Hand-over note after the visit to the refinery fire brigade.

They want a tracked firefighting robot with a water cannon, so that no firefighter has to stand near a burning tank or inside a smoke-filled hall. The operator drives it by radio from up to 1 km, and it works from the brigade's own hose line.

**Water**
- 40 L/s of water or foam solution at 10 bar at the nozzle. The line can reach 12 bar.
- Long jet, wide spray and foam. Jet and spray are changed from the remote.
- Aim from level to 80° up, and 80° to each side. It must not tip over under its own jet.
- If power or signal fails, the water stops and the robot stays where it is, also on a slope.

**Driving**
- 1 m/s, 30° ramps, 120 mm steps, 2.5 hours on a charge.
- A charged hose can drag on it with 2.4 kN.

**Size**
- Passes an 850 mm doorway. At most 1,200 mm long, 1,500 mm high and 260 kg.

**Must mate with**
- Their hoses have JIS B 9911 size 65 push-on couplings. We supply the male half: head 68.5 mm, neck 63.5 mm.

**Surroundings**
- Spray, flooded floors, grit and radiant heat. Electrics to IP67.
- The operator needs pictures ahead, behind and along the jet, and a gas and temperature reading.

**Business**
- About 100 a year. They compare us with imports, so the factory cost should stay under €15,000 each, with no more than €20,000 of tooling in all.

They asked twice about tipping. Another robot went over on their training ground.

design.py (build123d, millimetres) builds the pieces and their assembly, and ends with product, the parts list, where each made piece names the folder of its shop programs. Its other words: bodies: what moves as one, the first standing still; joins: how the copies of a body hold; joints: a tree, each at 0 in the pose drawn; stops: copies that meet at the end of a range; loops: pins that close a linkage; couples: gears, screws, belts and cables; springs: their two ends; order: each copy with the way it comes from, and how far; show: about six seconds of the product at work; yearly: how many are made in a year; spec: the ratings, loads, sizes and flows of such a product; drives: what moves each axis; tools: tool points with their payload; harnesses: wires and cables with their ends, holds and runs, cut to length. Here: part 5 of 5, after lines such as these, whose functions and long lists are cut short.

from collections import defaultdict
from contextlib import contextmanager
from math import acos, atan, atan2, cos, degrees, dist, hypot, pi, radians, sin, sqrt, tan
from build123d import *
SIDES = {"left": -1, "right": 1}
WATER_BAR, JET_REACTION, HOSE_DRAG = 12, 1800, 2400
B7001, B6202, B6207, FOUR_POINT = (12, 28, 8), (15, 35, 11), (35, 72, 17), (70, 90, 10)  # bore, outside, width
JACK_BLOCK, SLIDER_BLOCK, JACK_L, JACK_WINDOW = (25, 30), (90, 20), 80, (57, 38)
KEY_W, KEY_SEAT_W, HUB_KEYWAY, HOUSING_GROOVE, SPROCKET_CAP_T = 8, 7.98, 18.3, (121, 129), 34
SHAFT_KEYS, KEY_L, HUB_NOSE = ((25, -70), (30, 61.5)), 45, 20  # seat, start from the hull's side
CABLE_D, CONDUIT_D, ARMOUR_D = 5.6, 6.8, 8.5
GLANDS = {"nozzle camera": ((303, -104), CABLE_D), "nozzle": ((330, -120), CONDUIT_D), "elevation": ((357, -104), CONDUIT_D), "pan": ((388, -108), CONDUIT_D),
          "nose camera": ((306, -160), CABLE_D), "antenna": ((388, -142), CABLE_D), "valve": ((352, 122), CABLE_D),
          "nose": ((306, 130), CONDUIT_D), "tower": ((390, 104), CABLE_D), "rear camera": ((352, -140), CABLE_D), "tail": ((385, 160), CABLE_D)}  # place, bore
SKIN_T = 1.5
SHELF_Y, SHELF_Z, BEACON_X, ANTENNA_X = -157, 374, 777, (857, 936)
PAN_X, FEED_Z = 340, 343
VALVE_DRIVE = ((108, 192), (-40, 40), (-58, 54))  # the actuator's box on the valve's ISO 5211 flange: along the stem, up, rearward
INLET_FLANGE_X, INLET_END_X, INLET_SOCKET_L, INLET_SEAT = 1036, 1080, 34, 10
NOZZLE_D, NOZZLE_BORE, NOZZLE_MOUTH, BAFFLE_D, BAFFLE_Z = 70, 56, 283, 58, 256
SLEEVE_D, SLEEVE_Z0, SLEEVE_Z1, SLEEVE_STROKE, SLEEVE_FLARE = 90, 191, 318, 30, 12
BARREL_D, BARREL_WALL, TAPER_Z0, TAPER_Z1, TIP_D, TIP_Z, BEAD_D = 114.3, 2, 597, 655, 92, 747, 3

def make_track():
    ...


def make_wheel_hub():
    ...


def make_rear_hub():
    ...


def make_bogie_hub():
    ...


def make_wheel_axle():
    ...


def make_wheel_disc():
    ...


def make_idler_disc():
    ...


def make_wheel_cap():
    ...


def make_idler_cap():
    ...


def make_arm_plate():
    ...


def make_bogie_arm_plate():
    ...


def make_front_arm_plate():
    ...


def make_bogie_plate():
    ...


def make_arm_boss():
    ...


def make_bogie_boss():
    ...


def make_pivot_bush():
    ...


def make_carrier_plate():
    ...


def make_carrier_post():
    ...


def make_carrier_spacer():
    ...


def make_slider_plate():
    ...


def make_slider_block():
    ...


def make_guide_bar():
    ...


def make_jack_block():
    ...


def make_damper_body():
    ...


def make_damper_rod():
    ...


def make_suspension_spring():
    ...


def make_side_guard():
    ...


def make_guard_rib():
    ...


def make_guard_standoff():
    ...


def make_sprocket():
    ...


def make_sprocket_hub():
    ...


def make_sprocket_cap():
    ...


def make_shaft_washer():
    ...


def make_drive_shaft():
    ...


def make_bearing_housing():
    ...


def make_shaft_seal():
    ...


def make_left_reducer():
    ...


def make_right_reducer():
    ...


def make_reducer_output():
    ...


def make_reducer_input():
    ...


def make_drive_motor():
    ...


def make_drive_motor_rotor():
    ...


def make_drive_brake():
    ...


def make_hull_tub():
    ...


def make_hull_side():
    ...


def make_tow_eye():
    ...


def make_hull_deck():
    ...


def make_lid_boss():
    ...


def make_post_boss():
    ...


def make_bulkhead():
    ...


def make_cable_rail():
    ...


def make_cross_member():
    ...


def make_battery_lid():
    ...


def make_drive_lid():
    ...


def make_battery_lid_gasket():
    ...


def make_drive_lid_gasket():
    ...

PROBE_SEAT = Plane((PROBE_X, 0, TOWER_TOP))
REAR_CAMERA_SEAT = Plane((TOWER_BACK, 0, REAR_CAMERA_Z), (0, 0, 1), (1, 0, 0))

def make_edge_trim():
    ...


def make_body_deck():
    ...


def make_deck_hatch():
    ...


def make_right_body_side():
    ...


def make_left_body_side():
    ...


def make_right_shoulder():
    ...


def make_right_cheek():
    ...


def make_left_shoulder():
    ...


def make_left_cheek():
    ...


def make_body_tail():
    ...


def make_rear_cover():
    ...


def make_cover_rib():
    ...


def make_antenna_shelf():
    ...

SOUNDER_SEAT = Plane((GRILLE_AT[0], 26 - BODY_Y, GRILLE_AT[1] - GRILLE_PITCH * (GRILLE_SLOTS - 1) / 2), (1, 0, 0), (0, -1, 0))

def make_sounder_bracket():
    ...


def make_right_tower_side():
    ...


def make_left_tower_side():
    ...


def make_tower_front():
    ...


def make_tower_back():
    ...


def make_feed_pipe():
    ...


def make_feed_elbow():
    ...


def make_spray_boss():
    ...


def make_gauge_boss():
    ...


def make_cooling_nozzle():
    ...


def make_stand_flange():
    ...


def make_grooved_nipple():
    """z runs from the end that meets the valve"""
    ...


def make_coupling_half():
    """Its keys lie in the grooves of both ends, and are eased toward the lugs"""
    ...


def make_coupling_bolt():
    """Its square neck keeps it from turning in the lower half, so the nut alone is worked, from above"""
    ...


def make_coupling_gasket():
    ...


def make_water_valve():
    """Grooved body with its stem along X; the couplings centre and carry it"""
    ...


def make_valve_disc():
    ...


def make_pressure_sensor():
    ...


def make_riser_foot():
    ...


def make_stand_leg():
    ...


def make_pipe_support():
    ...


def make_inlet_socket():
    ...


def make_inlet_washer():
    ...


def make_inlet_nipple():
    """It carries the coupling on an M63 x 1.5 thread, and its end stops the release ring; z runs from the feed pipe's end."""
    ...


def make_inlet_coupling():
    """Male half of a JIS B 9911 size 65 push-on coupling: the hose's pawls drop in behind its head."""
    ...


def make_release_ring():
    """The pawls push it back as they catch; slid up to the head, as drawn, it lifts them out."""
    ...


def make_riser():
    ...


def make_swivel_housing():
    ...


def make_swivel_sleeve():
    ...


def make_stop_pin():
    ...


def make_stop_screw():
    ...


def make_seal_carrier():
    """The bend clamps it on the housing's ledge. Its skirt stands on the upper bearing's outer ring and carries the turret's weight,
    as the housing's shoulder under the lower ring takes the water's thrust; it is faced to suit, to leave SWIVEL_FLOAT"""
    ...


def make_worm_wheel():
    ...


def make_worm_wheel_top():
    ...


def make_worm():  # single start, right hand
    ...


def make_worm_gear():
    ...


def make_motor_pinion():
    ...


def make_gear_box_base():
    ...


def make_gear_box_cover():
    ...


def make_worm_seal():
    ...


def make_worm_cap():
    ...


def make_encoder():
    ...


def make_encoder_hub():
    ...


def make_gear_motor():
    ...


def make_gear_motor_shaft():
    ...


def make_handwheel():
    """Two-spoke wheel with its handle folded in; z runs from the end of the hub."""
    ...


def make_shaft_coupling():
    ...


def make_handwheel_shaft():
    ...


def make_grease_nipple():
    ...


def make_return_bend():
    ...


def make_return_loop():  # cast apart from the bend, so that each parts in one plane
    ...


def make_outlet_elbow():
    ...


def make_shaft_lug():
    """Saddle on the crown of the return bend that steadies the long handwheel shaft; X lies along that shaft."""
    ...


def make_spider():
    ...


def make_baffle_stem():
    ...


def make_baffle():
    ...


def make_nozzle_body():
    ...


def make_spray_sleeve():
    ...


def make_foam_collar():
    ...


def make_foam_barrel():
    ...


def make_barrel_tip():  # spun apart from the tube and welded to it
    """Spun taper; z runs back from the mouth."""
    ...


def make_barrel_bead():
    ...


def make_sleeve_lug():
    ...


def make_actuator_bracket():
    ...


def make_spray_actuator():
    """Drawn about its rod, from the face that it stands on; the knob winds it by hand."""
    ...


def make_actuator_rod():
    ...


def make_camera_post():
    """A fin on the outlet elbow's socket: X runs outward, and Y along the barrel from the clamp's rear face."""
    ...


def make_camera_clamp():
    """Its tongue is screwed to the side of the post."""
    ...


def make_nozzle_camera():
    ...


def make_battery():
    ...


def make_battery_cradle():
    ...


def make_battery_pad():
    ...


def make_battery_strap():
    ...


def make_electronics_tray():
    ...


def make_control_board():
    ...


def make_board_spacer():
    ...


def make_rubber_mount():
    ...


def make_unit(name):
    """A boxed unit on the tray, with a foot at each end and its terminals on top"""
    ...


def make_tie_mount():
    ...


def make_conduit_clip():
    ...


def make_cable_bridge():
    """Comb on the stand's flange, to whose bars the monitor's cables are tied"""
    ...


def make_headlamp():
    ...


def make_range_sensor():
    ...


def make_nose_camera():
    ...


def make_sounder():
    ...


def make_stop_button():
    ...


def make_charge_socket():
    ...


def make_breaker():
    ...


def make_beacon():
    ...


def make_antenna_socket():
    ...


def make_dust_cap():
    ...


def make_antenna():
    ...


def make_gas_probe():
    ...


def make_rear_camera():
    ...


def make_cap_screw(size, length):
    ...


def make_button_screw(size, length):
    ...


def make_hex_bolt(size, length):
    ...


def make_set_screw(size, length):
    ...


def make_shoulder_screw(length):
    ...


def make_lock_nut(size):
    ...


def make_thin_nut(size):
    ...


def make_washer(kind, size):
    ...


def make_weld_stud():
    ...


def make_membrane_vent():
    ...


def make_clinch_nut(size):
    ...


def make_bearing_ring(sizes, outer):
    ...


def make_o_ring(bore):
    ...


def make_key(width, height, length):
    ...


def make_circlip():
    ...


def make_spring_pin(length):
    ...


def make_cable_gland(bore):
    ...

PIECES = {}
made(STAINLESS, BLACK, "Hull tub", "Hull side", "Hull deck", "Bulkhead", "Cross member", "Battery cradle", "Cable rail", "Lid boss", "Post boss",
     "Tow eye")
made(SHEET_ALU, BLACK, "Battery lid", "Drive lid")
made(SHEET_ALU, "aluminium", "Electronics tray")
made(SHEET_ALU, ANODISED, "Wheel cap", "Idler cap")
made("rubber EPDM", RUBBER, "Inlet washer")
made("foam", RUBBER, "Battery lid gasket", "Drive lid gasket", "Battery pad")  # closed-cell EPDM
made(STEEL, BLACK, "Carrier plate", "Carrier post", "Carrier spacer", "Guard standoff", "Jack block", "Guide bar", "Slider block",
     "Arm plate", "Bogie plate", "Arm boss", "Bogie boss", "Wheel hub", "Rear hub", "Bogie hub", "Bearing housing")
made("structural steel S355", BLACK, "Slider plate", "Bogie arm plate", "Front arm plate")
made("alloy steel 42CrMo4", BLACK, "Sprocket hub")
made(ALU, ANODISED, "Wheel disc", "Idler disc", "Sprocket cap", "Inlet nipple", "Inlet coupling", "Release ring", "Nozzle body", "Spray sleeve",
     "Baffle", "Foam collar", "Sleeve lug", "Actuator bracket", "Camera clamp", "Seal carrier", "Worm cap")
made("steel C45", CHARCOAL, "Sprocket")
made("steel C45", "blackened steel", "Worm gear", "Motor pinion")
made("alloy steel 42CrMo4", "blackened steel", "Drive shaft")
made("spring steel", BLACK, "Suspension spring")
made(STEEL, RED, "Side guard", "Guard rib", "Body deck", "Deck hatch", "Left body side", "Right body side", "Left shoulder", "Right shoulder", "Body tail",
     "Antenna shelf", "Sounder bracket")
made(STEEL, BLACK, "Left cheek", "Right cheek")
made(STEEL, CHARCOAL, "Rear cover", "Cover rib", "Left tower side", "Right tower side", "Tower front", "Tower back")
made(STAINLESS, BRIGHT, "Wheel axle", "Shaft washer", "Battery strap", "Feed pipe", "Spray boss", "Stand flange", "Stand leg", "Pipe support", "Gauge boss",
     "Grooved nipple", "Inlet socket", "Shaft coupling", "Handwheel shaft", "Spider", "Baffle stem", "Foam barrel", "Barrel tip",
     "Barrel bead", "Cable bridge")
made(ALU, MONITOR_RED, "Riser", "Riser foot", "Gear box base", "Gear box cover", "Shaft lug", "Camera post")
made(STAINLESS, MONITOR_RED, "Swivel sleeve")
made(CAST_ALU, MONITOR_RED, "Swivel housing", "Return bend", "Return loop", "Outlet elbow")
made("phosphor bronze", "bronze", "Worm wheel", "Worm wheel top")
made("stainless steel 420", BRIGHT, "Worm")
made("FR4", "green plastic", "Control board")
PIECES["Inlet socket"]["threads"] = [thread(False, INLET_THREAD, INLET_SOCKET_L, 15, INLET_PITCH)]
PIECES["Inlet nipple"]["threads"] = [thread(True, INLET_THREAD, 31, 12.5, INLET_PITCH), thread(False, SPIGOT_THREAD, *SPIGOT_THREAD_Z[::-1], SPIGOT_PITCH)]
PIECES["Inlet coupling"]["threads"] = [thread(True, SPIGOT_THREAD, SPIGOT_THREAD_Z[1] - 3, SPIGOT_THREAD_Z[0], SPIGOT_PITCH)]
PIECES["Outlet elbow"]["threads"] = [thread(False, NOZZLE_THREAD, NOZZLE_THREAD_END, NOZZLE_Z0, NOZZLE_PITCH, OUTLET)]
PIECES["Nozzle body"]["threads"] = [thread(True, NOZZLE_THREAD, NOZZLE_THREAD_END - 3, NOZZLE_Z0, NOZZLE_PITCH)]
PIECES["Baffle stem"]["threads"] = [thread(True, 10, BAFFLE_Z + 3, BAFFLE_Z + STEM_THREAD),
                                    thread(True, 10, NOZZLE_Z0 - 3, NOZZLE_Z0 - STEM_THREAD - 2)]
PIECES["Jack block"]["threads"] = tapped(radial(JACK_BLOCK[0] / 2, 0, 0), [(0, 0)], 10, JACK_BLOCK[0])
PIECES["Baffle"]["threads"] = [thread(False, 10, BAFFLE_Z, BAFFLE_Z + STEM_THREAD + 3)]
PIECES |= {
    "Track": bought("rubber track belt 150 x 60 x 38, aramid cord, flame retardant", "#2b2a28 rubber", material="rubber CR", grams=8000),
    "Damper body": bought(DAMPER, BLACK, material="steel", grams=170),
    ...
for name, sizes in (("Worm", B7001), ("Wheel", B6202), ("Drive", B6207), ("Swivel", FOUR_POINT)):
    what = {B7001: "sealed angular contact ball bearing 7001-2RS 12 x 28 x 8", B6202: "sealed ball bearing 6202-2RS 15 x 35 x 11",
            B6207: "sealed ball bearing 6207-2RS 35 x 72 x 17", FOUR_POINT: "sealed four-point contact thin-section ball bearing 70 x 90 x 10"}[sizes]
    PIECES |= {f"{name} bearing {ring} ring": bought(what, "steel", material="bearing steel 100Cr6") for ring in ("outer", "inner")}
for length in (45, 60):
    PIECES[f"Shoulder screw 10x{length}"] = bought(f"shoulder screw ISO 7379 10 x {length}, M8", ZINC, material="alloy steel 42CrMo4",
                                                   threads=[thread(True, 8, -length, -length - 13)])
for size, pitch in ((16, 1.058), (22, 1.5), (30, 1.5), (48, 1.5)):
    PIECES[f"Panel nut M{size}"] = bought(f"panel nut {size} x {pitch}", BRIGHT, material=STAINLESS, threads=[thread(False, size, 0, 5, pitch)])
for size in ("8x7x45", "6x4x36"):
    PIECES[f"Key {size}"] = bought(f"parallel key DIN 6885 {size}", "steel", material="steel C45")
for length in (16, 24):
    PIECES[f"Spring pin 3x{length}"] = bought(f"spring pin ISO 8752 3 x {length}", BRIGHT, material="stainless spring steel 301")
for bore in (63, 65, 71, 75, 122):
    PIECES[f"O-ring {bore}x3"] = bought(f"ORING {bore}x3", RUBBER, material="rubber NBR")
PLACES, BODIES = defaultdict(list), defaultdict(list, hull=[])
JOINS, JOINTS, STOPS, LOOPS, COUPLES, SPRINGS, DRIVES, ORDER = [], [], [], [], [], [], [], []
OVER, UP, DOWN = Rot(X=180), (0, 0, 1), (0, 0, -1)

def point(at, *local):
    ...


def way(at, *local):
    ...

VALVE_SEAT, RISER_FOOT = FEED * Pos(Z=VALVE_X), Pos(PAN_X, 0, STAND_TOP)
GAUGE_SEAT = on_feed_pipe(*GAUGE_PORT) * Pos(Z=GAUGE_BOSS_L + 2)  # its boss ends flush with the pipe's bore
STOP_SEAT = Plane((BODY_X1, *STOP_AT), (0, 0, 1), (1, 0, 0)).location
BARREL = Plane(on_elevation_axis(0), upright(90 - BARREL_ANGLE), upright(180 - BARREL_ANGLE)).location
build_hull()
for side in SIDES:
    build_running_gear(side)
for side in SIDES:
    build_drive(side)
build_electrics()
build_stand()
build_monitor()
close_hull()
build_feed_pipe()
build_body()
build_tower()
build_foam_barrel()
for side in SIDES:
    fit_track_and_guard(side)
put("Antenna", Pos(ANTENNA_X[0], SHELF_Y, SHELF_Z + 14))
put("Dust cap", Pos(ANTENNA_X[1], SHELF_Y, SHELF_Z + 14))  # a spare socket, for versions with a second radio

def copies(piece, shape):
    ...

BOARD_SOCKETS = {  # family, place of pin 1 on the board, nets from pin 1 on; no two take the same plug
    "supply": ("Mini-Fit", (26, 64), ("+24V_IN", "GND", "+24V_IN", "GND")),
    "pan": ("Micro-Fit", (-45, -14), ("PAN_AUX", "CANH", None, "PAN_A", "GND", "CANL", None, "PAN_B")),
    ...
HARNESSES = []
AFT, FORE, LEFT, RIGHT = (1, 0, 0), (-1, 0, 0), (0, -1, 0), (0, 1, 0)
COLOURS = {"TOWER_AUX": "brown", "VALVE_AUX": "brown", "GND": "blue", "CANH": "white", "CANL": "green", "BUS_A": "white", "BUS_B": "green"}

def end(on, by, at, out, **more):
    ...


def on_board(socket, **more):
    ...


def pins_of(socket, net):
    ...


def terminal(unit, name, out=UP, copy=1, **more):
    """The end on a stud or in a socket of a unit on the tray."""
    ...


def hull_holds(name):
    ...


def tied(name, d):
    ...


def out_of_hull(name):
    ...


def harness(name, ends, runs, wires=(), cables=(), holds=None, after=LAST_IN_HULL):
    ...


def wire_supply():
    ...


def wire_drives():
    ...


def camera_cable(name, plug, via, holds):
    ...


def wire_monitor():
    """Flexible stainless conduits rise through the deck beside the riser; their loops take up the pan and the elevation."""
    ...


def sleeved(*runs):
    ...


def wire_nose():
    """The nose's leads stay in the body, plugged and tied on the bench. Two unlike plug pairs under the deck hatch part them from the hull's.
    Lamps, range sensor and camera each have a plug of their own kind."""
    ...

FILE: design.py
def wire_body():
    def wires(socket, *cores):
        return [[net, f"ctl.{pins_of(socket, net)[which]}", to, f"{size} mm2 silicone {colour}", amps] for net, which, to, size, colour, amps in cores]

    harness("Tail", {"ctl": on_board("tail", fitted_in_place=True), "stop": end("Stop button-1", "M12 4", point(STOP_SEAT, 0, 0, -40), FORE),
                     "beacon": end("Beacon-1", "M8 3", (BEACON_X, SHELF_Y, SHELF_Z - 18), DOWN),
                     "sounder": end("Sounder-1", "M8 4", point(SOUNDER_SEAT.location, 0, 0, -SKIN_T - 24), RIGHT)},
            sleeved(("ctl", *out_of_hull("tail"), 385, [395, 148, 372], [430, 135, 394], [530, 130, 394], [575, 130, 320], "t1", 90, "t2"),
                    ("t2", 215, "stop"), ("t2", 245, [765, 60, 294], "t3", 125, "beacon"),
                    ("t3", 162, [720, -80, 330], "sounder")),
            wires("tail", ("LOOP", 0, "stop.1", 0.34, "brown", 0.8), ("STOP", 0, "stop.2", 0.34, "orange", 0.8),
                  *[core for k, (to, colour) in enumerate((("beacon", "yellow"), ("sounder", "violet")))
                    for core in (("TAIL_AUX", k, f"{to}.1", 0.34, "brown", 0.13), (to.upper(), 0, f"{to}.3", 0.34, colour, 0.13))]),
            holds={**hull_holds("tail"), "t1": tied("tail", 7), "t2": tied("tail branch", 7), "t3": tied("alarm", 6)})
    bus = BOARD_SOCKETS["tower"][2]
    harness("Tower", {"ctl": on_board("tower", fitted_in_place=True), "probe": end("Gas probe-1", "M8 5", point(PROBE_SEAT.location, 0, 0, -14), DOWN)},
            [["ctl", *out_of_hull("tower"), 390, [395, 102, 368], [430, 98, 396], [530, 90, 396], [575, 85, 325], "tie", 480, [700, 65, 340], [705, 12, 420], [705, 5, 500], "probe"]],
            holds={**hull_holds("tower"), "tie": tied("tower", 5.3)},
            cables=[{"kind": "4x0.25 screened cable", "d": 5.3, "from": "ctl", "to": "probe",
                     "cores": [[net, str(k), str(k + 1), COLOURS[net], 0.1] for k, net in enumerate(bus, 1)]}])
    camera_cable("rear camera", end("Rear camera-1", "M8 4", point(REAR_CAMERA_SEAT.location, 0, 0, -20), FORE, exit=DOWN),
                 [*out_of_hull("rear camera"), 335, [400, -128, 375], [500, -112, 310], "tie", 515, [705, -62, 335], [718, -10, 420], [730, 0, 520]],
                 {"tie": tied("rear camera", 5.3)})
    (x, y), _ = GLANDS["antenna"]
    socket = end("Antenna socket-1", "SMA", (ANTENNA_X[0], SHELF_Y, SHELF_Z - 14), DOWN)
    harness("Antenna", {"radio": terminal("Radio unit", "antenna", fitted_in_place=True), "socket": socket},
            [["radio", *out_of_hull("antenna"), 285, [x + 50, y, 345], "tie", 278, [ANTENNA_X[0] - 60, y, 295], "socket"]],
            holds={**hull_holds("antenna"), "tie": tied("antenna", 5)}, cables=[{"kind": "coax RG58", "d": 5, "from": "radio", "to": "socket", "amps": 0.1}])


def wire_valve():
    (inner, _), _, (front, back) = VALVE_DRIVE
    plug = lambda by, at, out, **more: end("Water valve-1", by, point(VALVE_SEAT, *at), out, **more)
    harness("Valve", {"ctl": on_board("valve", fitted_in_place=True), "valve": plug("M8 4", (inner + 17, 5, front), FORE, after="@feed pipe")},
            [["ctl", *out_of_hull("valve"), 88, "valve"]], holds=hull_holds("valve"),
            cables=[{"kind": "2x2x0.25 twisted pair cable", "d": 5.3, "from": "ctl", "to": "valve",
                     "cores": [[net, str(k), str(k), COLOURS[net], 0.65] for k, net in enumerate(BOARD_SOCKETS["valve"][2], 1)]}])
    harness("Pressure", {"sensor": end("Pressure sensor-1", "lead", point(GAUGE_SEAT, 0, 0, 32), way(GAUGE_SEAT), pitch=1.2),
                         "valve": plug("M8 3", (inner + 50, 20, back), AFT)},
            [["sensor", 145, "valve"]], after="Water valve-1",
            cables=[{"kind": "2x0.25 cable", "d": 4, "from": "sensor", "to": "valve",
                     "cores": [["PRESSURE+", "1", "1", "brown", 0.02], ["PRESSURE-", "2", "3", "blue", 0.02]]}])


wire_supply()
wire_drives()
wire_monitor()
wire_nose()
wire_body()
wire_valve()


if __name__ == "__main__":
    assembly = Compound(children=[
        *copies("Hull tub", make_hull_tub()),  # Hull tub
        *copies("Cross member", make_cross_member()),  # Cross member

        *copies("Battery cradle", make_battery_cradle()),  # Battery cradle
        *copies("Bulkhead", make_bulkhead()),  # Bulkhead
        *copies("Hull side", make_hull_side()),  # Hull side
        *copies("Post boss", make_post_boss()),  # Post boss
        *copies("Cable rail", make_cable_rail()),  # Cable rail
        *copies("Hull deck", make_hull_deck()),  # Hull deck
        *copies("Lid boss", make_lid_boss()),  # Lid boss
        *copies("Weld stud", make_weld_stud()),  # Weld stud
        *copies("Tow eye", make_tow_eye()),  # Tow eye
        *copies("Carrier post", make_carrier_post()),  # Carrier post
        *copies("Wheel hub", make_wheel_hub()),  # Wheel hub
        *copies("Rear hub", make_rear_hub()),  # Rear hub
        *copies("Bogie hub", make_bogie_hub()),  # Bogie hub
        *copies("Jack block", make_jack_block()),  # Jack block
        *copies("Guide bar", make_guide_bar()),  # Guide bar
        *copies("Carrier plate", make_carrier_plate()),  # Carrier plate
        *copies("Guard standoff", make_guard_standoff()),  # Guard standoff
        *copies("Carrier spacer", make_carrier_spacer()),  # Carrier spacer
        *copies("Cap screw M10x75", make_cap_screw(10, 75)),  # Cap screw M10x75
        *copies("Lock nut M10", make_lock_nut(10)),  # Lock nut M10
        *copies("Wheel axle", make_wheel_axle()),  # Wheel axle
        *copies("Wheel bearing outer ring", make_bearing_ring(B6202, outer=True)),  # Wheel bearing outer ring
        *copies("Wheel bearing inner ring", make_bearing_ring(B6202, outer=False)),  # Wheel bearing inner ring
        *copies("Wheel disc", make_wheel_disc()),  # Wheel disc
        *copies("Lock nut M12", make_lock_nut(12)),  # Lock nut M12
        *copies("Wheel cap", make_wheel_cap()),  # Wheel cap
        *copies("Button screw M4x8", make_button_screw(4, 8)),  # Button screw M4x8
        *copies("Arm boss", make_arm_boss()),  # Arm boss
        *copies("Arm plate", make_arm_plate()),  # Arm plate
        *copies("Pivot bush", make_pivot_bush()),  # Pivot bush
        *copies("Damper rod", make_damper_rod()),  # Damper rod
        *copies("Suspension spring", make_suspension_spring()),  # Suspension spring
        *copies("Damper body", make_damper_body()),  # Damper body
        *copies("Shoulder screw 10x45", make_shoulder_screw(45)),  # Shoulder screw 10x45
        *copies("Lock nut M8", make_lock_nut(8)),  # Lock nut M8
        *copies("Shoulder screw 10x60", make_shoulder_screw(60)),  # Shoulder screw 10x60
        *copies("Bogie arm plate", make_bogie_arm_plate()),  # Bogie arm plate
        *copies("Bogie boss", make_bogie_boss()),  # Bogie boss
        *copies("Bogie plate", make_bogie_plate()),  # Bogie plate
        *copies("Front arm plate", make_front_arm_plate()),  # Front arm plate
        *copies("Slider block", make_slider_block()),  # Slider block
        *copies("Slider plate", make_slider_plate()),  # Slider plate
        *copies("Idler disc", make_idler_disc()),  # Idler disc
        *copies("Idler cap", make_idler_cap()),  # Idler cap
        *copies("Hex bolt M10x80", make_hex_bolt(10, JACK_L)),  # Hex bolt M10x80
        *copies("Thin nut M10", make_thin_nut(10)),  # Thin nut M10
        *copies("Washer M12", make_washer("Washer", 12)),  # Washer M12
        *copies("Cap screw M12x130", make_cap_screw(12, 130)),  # Cap screw M12x130
        *copies("Bearing housing", make_bearing_housing()),  # Bearing housing
        *copies("Drive shaft", make_drive_shaft()),  # Drive shaft
        *copies("Drive bearing outer ring", make_bearing_ring(B6207, outer=True)),  # Drive bearing outer ring
        *copies("Drive bearing inner ring", make_bearing_ring(B6207, outer=False)),  # Drive bearing inner ring
        *copies("Key 8x7x45", make_key(KEY_W, 7, KEY_L)),  # Key 8x7x45
        *copies("Shaft seal", make_shaft_seal()),  # Shaft seal
        *copies("O-ring 122x3", make_o_ring(122)),  # O-ring 122x3
        *copies("Bonded washer M5", make_washer("Bonded washer", 5)),  # Bonded washer M5
        *copies("Cap screw M5x16", make_cap_screw(5, 16)),  # Cap screw M5x16
        *copies("Left reducer", make_left_reducer()),  # Left reducer
        *copies("Reducer output", make_reducer_output()),  # Reducer output
        *copies("Reducer input", make_reducer_input()),  # Reducer input
        *copies("Drive motor", make_drive_motor()),  # Drive motor
        *copies("Drive motor rotor", make_drive_motor_rotor()),  # Drive motor rotor
        *copies("Cap screw M6x20", make_cap_screw(6, 20)),  # Cap screw M6x20
        *copies("Drive brake", make_drive_brake()),  # Drive brake
        *copies("Cap screw M4x40", make_cap_screw(4, 40)),  # Cap screw M4x40
        *copies("Bonded washer M8", make_washer("Bonded washer", 8)),  # Bonded washer M8
        *copies("Cap screw M8x30", make_cap_screw(8, 30)),  # Cap screw M8x30
        *copies("Sprocket hub", make_sprocket_hub()),  # Sprocket hub
        *copies("Shaft washer", make_shaft_washer()),  # Shaft washer
        *copies("Hex bolt M10x25", make_hex_bolt(10, 25)),  # Hex bolt M10x25
        *copies("Sprocket", make_sprocket()),  # Sprocket
        *copies("Sprocket cap", make_sprocket_cap()),  # Sprocket cap
        *copies("Cap screw M8x55", make_cap_screw(8, 55)),  # Cap screw M8x55
        *copies("Right reducer", make_right_reducer()),  # Right reducer
        *copies("Tie mount", make_tie_mount()),  # Tie mount
        *copies("Tie bridge", make_tie_mount()),  # Tie bridge
        *copies("Battery", make_battery()),  # Battery
        *copies("Battery strap", make_battery_strap()),  # Battery strap
        *copies("Battery pad", make_battery_pad()),  # Battery pad
        *copies("Cap screw M6x12", make_cap_screw(6, 12)),  # Cap screw M6x12
        *copies("Main breaker", make_breaker()),  # Main breaker
        *copies("Auxiliary breaker", make_breaker()),  # Auxiliary breaker
        *copies("Panel nut M22", make_thin_nut(22)),  # Panel nut M22
        *copies("Charge socket", make_charge_socket()),  # Charge socket
        *copies("Rubber mount", make_rubber_mount()),  # Rubber mount
        *copies("Electronics tray", make_electronics_tray()),  # Electronics tray
        *copies("Board spacer", make_board_spacer()),  # Board spacer
        *copies("Control board", make_control_board()),  # Control board
        *copies("Cap screw M3x6", make_cap_screw(3, 6)),  # Cap screw M3x6
        *copies("Motor driver", make_unit("Motor driver")),  # Motor driver
        *copies("Radio unit", make_unit("Radio unit")),  # Radio unit
        *copies("Converter", make_unit("Converter")),  # Converter
        *copies("Contactor", make_unit("Contactor")),  # Contactor
        *copies("Stop relay", make_unit("Stop relay")),  # Stop relay
        *copies("Negative bar", make_unit("Negative bar")),  # Negative bar
        *copies("Cap screw M6x10", make_cap_screw(6, 10)),  # Cap screw M6x10
        *copies("Cable gland", make_cable_gland(CABLE_D)),  # Cable gland
        *copies("Conduit gland", make_cable_gland(CONDUIT_D)),  # Conduit gland
        *copies("Membrane vent", make_membrane_vent()),  # Membrane vent
        *copies("Feed elbow", make_feed_elbow()),  # Feed elbow
        *copies("Stand flange", make_stand_flange()),  # Stand flange
        *copies("Stand leg", make_stand_leg()),  # Stand leg
        *copies("Cable bridge", make_cable_bridge()),  # Cable bridge
        *copies("Washer M8", make_washer("Washer", 8)),  # Washer M8
        *copies("Riser", make_riser()),  # Riser
        *copies("Riser foot", make_riser_foot()),  # Riser foot
        *copies("O-ring 75x3", make_o_ring(75)),  # O-ring 75x3
        *copies("Hex bolt M8x20", make_hex_bolt(8, 20)),  # Hex bolt M8x20
        *copies("Return bend", make_return_bend()),  # Return bend
        *copies("Return loop", make_return_loop()),  # Return loop
        *copies("Shaft lug", make_shaft_lug()),  # Shaft lug
        *copies("Swivel sleeve", make_swivel_sleeve()),  # Swivel sleeve
        *copies("Stop pin", make_stop_pin()),  # Stop pin
        *copies("Stop screw", make_stop_screw()),  # Stop screw
        *copies("O-ring 71x3", make_o_ring(71)),  # O-ring 71x3
        *copies("Outlet elbow", make_outlet_elbow()),  # Outlet elbow
        *copies("Camera post", make_camera_post()),  # Camera post
        *copies("Cap screw M6x16", make_cap_screw(6, 16)),  # Cap screw M6x16
        *copies("Swivel housing", make_swivel_housing()),  # Swivel housing
        *copies("Swivel bearing outer ring", make_bearing_ring(FOUR_POINT, outer=True)),  # Swivel bearing outer ring
        *copies("Swivel bearing inner ring", make_bearing_ring(FOUR_POINT, outer=False)),  # Swivel bearing inner ring
        *copies("Worm wheel", make_worm_wheel()),  # Worm wheel
        *copies("Worm wheel top", make_worm_wheel_top()),  # Worm wheel top
        *copies("Key 6x4x36", make_key(6, 4, 36)),  # Key 6x4x36
        *copies("Circlip", make_circlip()),  # Circlip
        *copies("Seal carrier", make_seal_carrier()),  # Seal carrier
        *copies("O-ring 65x3", make_o_ring(65)),  # O-ring 65x3
        *copies("Worm", make_worm()),  # Worm
        *copies("Worm bearing outer ring", make_bearing_ring(B7001, outer=True)),  # Worm bearing outer ring
        *copies("Worm bearing inner ring", make_bearing_ring(B7001, outer=False)),  # Worm bearing inner ring
        *copies("Worm cap", make_worm_cap()),  # Worm cap
        *copies("Encoder", make_encoder()),  # Encoder
        *copies("Encoder hub", make_encoder_hub()),  # Encoder hub
        *copies("Cap screw M5x20", make_cap_screw(5, 20)),  # Cap screw M5x20
        *copies("Conduit clip", make_conduit_clip()),  # Conduit clip
        *copies("Gear box base", make_gear_box_base()),  # Gear box base
        *copies("Gear motor", make_gear_motor()),  # Gear motor
        *copies("Gear motor shaft", make_gear_motor_shaft()),  # Gear motor shaft
        *copies("Cap screw M4x16", make_cap_screw(4, 16)),  # Cap screw M4x16
        *copies("Motor pinion", make_motor_pinion()),  # Motor pinion
        *copies("Set screw M5x8", make_set_screw(5, 8)),  # Set screw M5x8
        *copies("Worm gear", make_worm_gear()),  # Worm gear
        *copies("Gear box cover", make_gear_box_cover()),  # Gear box cover
        *copies("Worm seal", make_worm_seal()),  # Worm seal
        *copies("Cap screw M4x25", make_cap_screw(4, 25)),  # Cap screw M4x25
        *copies("Grease nipple", make_grease_nipple()),  # Grease nipple
        *copies("Button screw M6x6", make_button_screw(6, 6)),  # Button screw M6x6
        *copies("Cap screw M6x25", make_cap_screw(6, 25)),  # Cap screw M6x25
        *copies("Shaft coupling", make_shaft_coupling()),  # Shaft coupling
        *copies("Handwheel shaft", make_handwheel_shaft()),  # Handwheel shaft
        *copies("Spring pin 3x16", make_spring_pin(16)),  # Spring pin 3x16
        *copies("Handwheel", make_handwheel()),  # Handwheel
        *copies("Spring pin 3x24", make_spring_pin(24)),  # Spring pin 3x24
        *copies("Baffle stem", make_baffle_stem()),  # Baffle stem
        *copies("Spider", make_spider()),  # Spider
        *copies("Nozzle body", make_nozzle_body()),  # Nozzle body
        *copies("Baffle", make_baffle()),  # Baffle
        *copies("Camera clamp", make_camera_clamp()),  # Camera clamp
        *copies("Nozzle camera", make_nozzle_camera()),  # Nozzle camera
        *copies("Actuator bracket", make_actuator_bracket()),  # Actuator bracket
        *copies("Cap screw M5x12", make_cap_screw(5, 12)),  # Cap screw M5x12
        *copies("Spray actuator", make_spray_actuator()),  # Spray actuator
        *copies("Actuator rod", make_actuator_rod()),  # Actuator rod
        *copies("Spray sleeve", make_spray_sleeve()),  # Spray sleeve
        *copies("Sleeve lug", make_sleeve_lug()),  # Sleeve lug
        *copies("Cap screw M4x12", make_cap_screw(4, 12)),  # Cap screw M4x12
        *copies("Cap screw M5x30", make_cap_screw(5, 30)),  # Cap screw M5x30
        *copies("Battery lid gasket", make_battery_lid_gasket()),  # Battery lid gasket
        *copies("Battery lid", make_battery_lid()),  # Battery lid
        *copies("Drive lid gasket", make_drive_lid_gasket()),  # Drive lid gasket
        *copies("Drive lid", make_drive_lid()),  # Drive lid
        *copies("Feed pipe", make_feed_pipe()),  # Feed pipe
        *copies("Inlet socket", make_inlet_socket()),  # Inlet socket
        *copies("Gauge boss", make_gauge_boss()),  # Gauge boss
        *copies("Pipe support", make_pipe_support()),  # Pipe support
        *copies("Spray boss", make_spray_boss()),  # Spray boss
        *copies("Cooling nozzle", make_cooling_nozzle()),  # Cooling nozzle
        *copies("Inlet washer", make_inlet_washer()),  # Inlet washer
        *copies("Inlet coupling", make_inlet_coupling()),  # Inlet coupling
        *copies("Inlet nipple", make_inlet_nipple()),  # Inlet nipple
        *copies("O-ring 63x3", make_o_ring(63)),  # O-ring 63x3
        *copies("Release ring", make_release_ring()),  # Release ring
        *copies("Grooved nipple", make_grooved_nipple()),  # Grooved nipple
        *copies("Coupling gasket", make_coupling_gasket()),  # Coupling gasket
        *copies("Coupling half", make_coupling_half()),  # Coupling half
        *copies("Water valve", make_water_valve()),  # Water valve
        *copies("Valve disc", make_valve_disc()),  # Valve disc
        *copies("Pressure sensor", make_pressure_sensor()),  # Pressure sensor
        *copies("Coupling bolt", make_coupling_bolt()),  # Coupling bolt
        *copies("Body deck", make_body_deck()),  # Body deck
        *copies("Left cheek", make_left_cheek()),  # Left cheek
        *copies("Left shoulder", make_left_shoulder()),  # Left shoulder
        *copies("Left body side", make_left_body_side()),  # Left body side
        *copies("Right cheek", make_right_cheek()),  # Right cheek
        *copies("Right shoulder", make_right_shoulder()),  # Right shoulder
        *copies("Right body side", make_right_body_side()),  # Right body side
        *copies("Clinch nut M5", make_clinch_nut(5)),  # Clinch nut M5
        *copies("Antenna shelf", make_antenna_shelf()),  # Antenna shelf
        *copies("Sounder bracket", make_sounder_bracket()),  # Sounder bracket
        *copies("Edge trim", make_edge_trim()),  # Edge trim
        *copies("Headlamp", make_headlamp()),  # Headlamp
        *copies("Panel nut M48", make_thin_nut(48)),  # Panel nut M48
        *copies("Range sensor", make_range_sensor()),  # Range sensor
        *copies("Panel nut M30", make_thin_nut(30)),  # Panel nut M30
        *copies("Nose camera", make_nose_camera()),  # Nose camera
        *copies("Sounder", make_sounder()),  # Sounder
        *copies("Beacon", make_beacon()),  # Beacon
        *copies("Antenna socket", make_antenna_socket()),  # Antenna socket
        *copies("Panel nut M16", make_thin_nut(16)),  # Panel nut M16
        *copies("Button screw M6x8", make_button_screw(6, 8)),  # Button screw M6x8
        *copies("Tower back", make_tower_back()),  # Tower back
        *copies("Clinch nut M4", make_clinch_nut(4)),  # Clinch nut M4
        *copies("Tower front", make_tower_front()),  # Tower front
        *copies("Left tower side", make_left_tower_side()),  # Left tower side
        *copies("Right tower side", make_right_tower_side()),  # Right tower side
        *copies("Rear cover", make_rear_cover()),  # Rear cover
        *copies("Body tail", make_body_tail()),  # Body tail
        *copies("Cover rib", make_cover_rib()),  # Cover rib
        *copies("Stop button", make_stop_button()),  # Stop button
        *copies("Button screw M5x10", make_button_screw(5, 10)),  # Button screw M5x10
        *copies("Gas probe", make_gas_probe()),  # Gas probe
        *copies("Hex bolt M4x8", make_hex_bolt(4, 8)),  # Hex bolt M4x8
        *copies("Rear camera", make_rear_camera()),  # Rear camera
        *copies("Button screw M4x12", make_button_screw(4, 12)),  # Button screw M4x12
        *copies("Deck hatch", make_deck_hatch()),  # Deck hatch
        *copies("Barrel tip", make_barrel_tip()),  # Barrel tip
        *copies("Foam barrel", make_foam_barrel()),  # Foam barrel
        *copies("Barrel bead", make_barrel_bead()),  # Barrel bead
        *copies("Foam collar", make_foam_collar()),  # Foam collar
        *copies("Track", make_track()),  # Track
        *copies("Side guard", make_side_guard()),  # Side guard
        *copies("Guard rib", make_guard_rib()),  # Guard rib
        *copies("Guard screw", make_button_screw(5, 10)),  # Guard screw
        *copies("Antenna", make_antenna()),  # Antenna
        *copies("Dust cap", make_dust_cap()),  # Dust cap
    ])

product = {
    "name": "Tracked firefighting robot with water cannon",
    "yearly": 100,  # an estimate
    "pieces": PIECES,
    "bodies": BODIES,
    "joins": JOINS,
    "joints": JOINTS,
    "stops": STOPS,
    "loops": LOOPS,
    "couples": COUPLES,
    "springs": SPRINGS,
    "drives": DRIVES,
    "tools": [{"on": "Barrel tip-1", "at": point(BARREL, 0, 0, TIP_Z), "payload_kg": 3}],  # the water that fills nozzle and barrel
    "harnesses": HARNESSES,
    "order": ORDER,
    "show": [{"move": {"left drive": 720, "right drive": 720, "elevation": -47}, "seconds": 2, "steady": True},
             {"light": True, "move": {"left drive": 540, "right drive": 900, "pan": 60, "elevation": -55, "valve": 90}, "seconds": 1.5},
             {"move": {"spray": -SLEEVE_STROKE}, "seconds": 0.7},
             {"move": {"pan": -60, "elevation": -30}, "seconds": 2},
             {"move": {"pan": 0, "elevation": 0, "spray": 0, "valve": 0}, "seconds": 1.3}],
    "spec": {"grams": 200000,
             "size": [None, 720, 1310],  # the width is over the tracks; guards and their screws add 7 a side
             "volts": 48, "watts": 700, "run_hours": 2.5,  # the mean draw on the move; both drives at their rating take 2250
             "ip": 67,
             "flows": [{"of": "water", "bar": WATER_BAR, "in": [INLET_END_X - 5, 0, FEED_Z], "out": point(BARREL, 0, 0, SLEEVE_Z1),
                        "open": {"valve": 90}, "shut": {"valve": 0}}],
             "loads": [{"on": "Nozzle body-1", "newtons": JET_REACTION, "way": way(BARREL, *DOWN), "at": point(BARREL, 0, 0, NOZZLE_MOUTH)},
                       {"on": "Inlet coupling-1", "newtons": HOSE_DRAG, "way": AFT},
                       {"on": "Tow eye-1", "newtons": HOSE_DRAG, "way": AFT},
                       *[{"in": copy, "bar": WATER_BAR} for copy in ("Feed pipe-1", "Return bend-1", "Return loop-1", "Outlet elbow-1")],
                       *[{"joint": f"{side} drive", "newton_metres": 140} for side in SIDES]]},
}
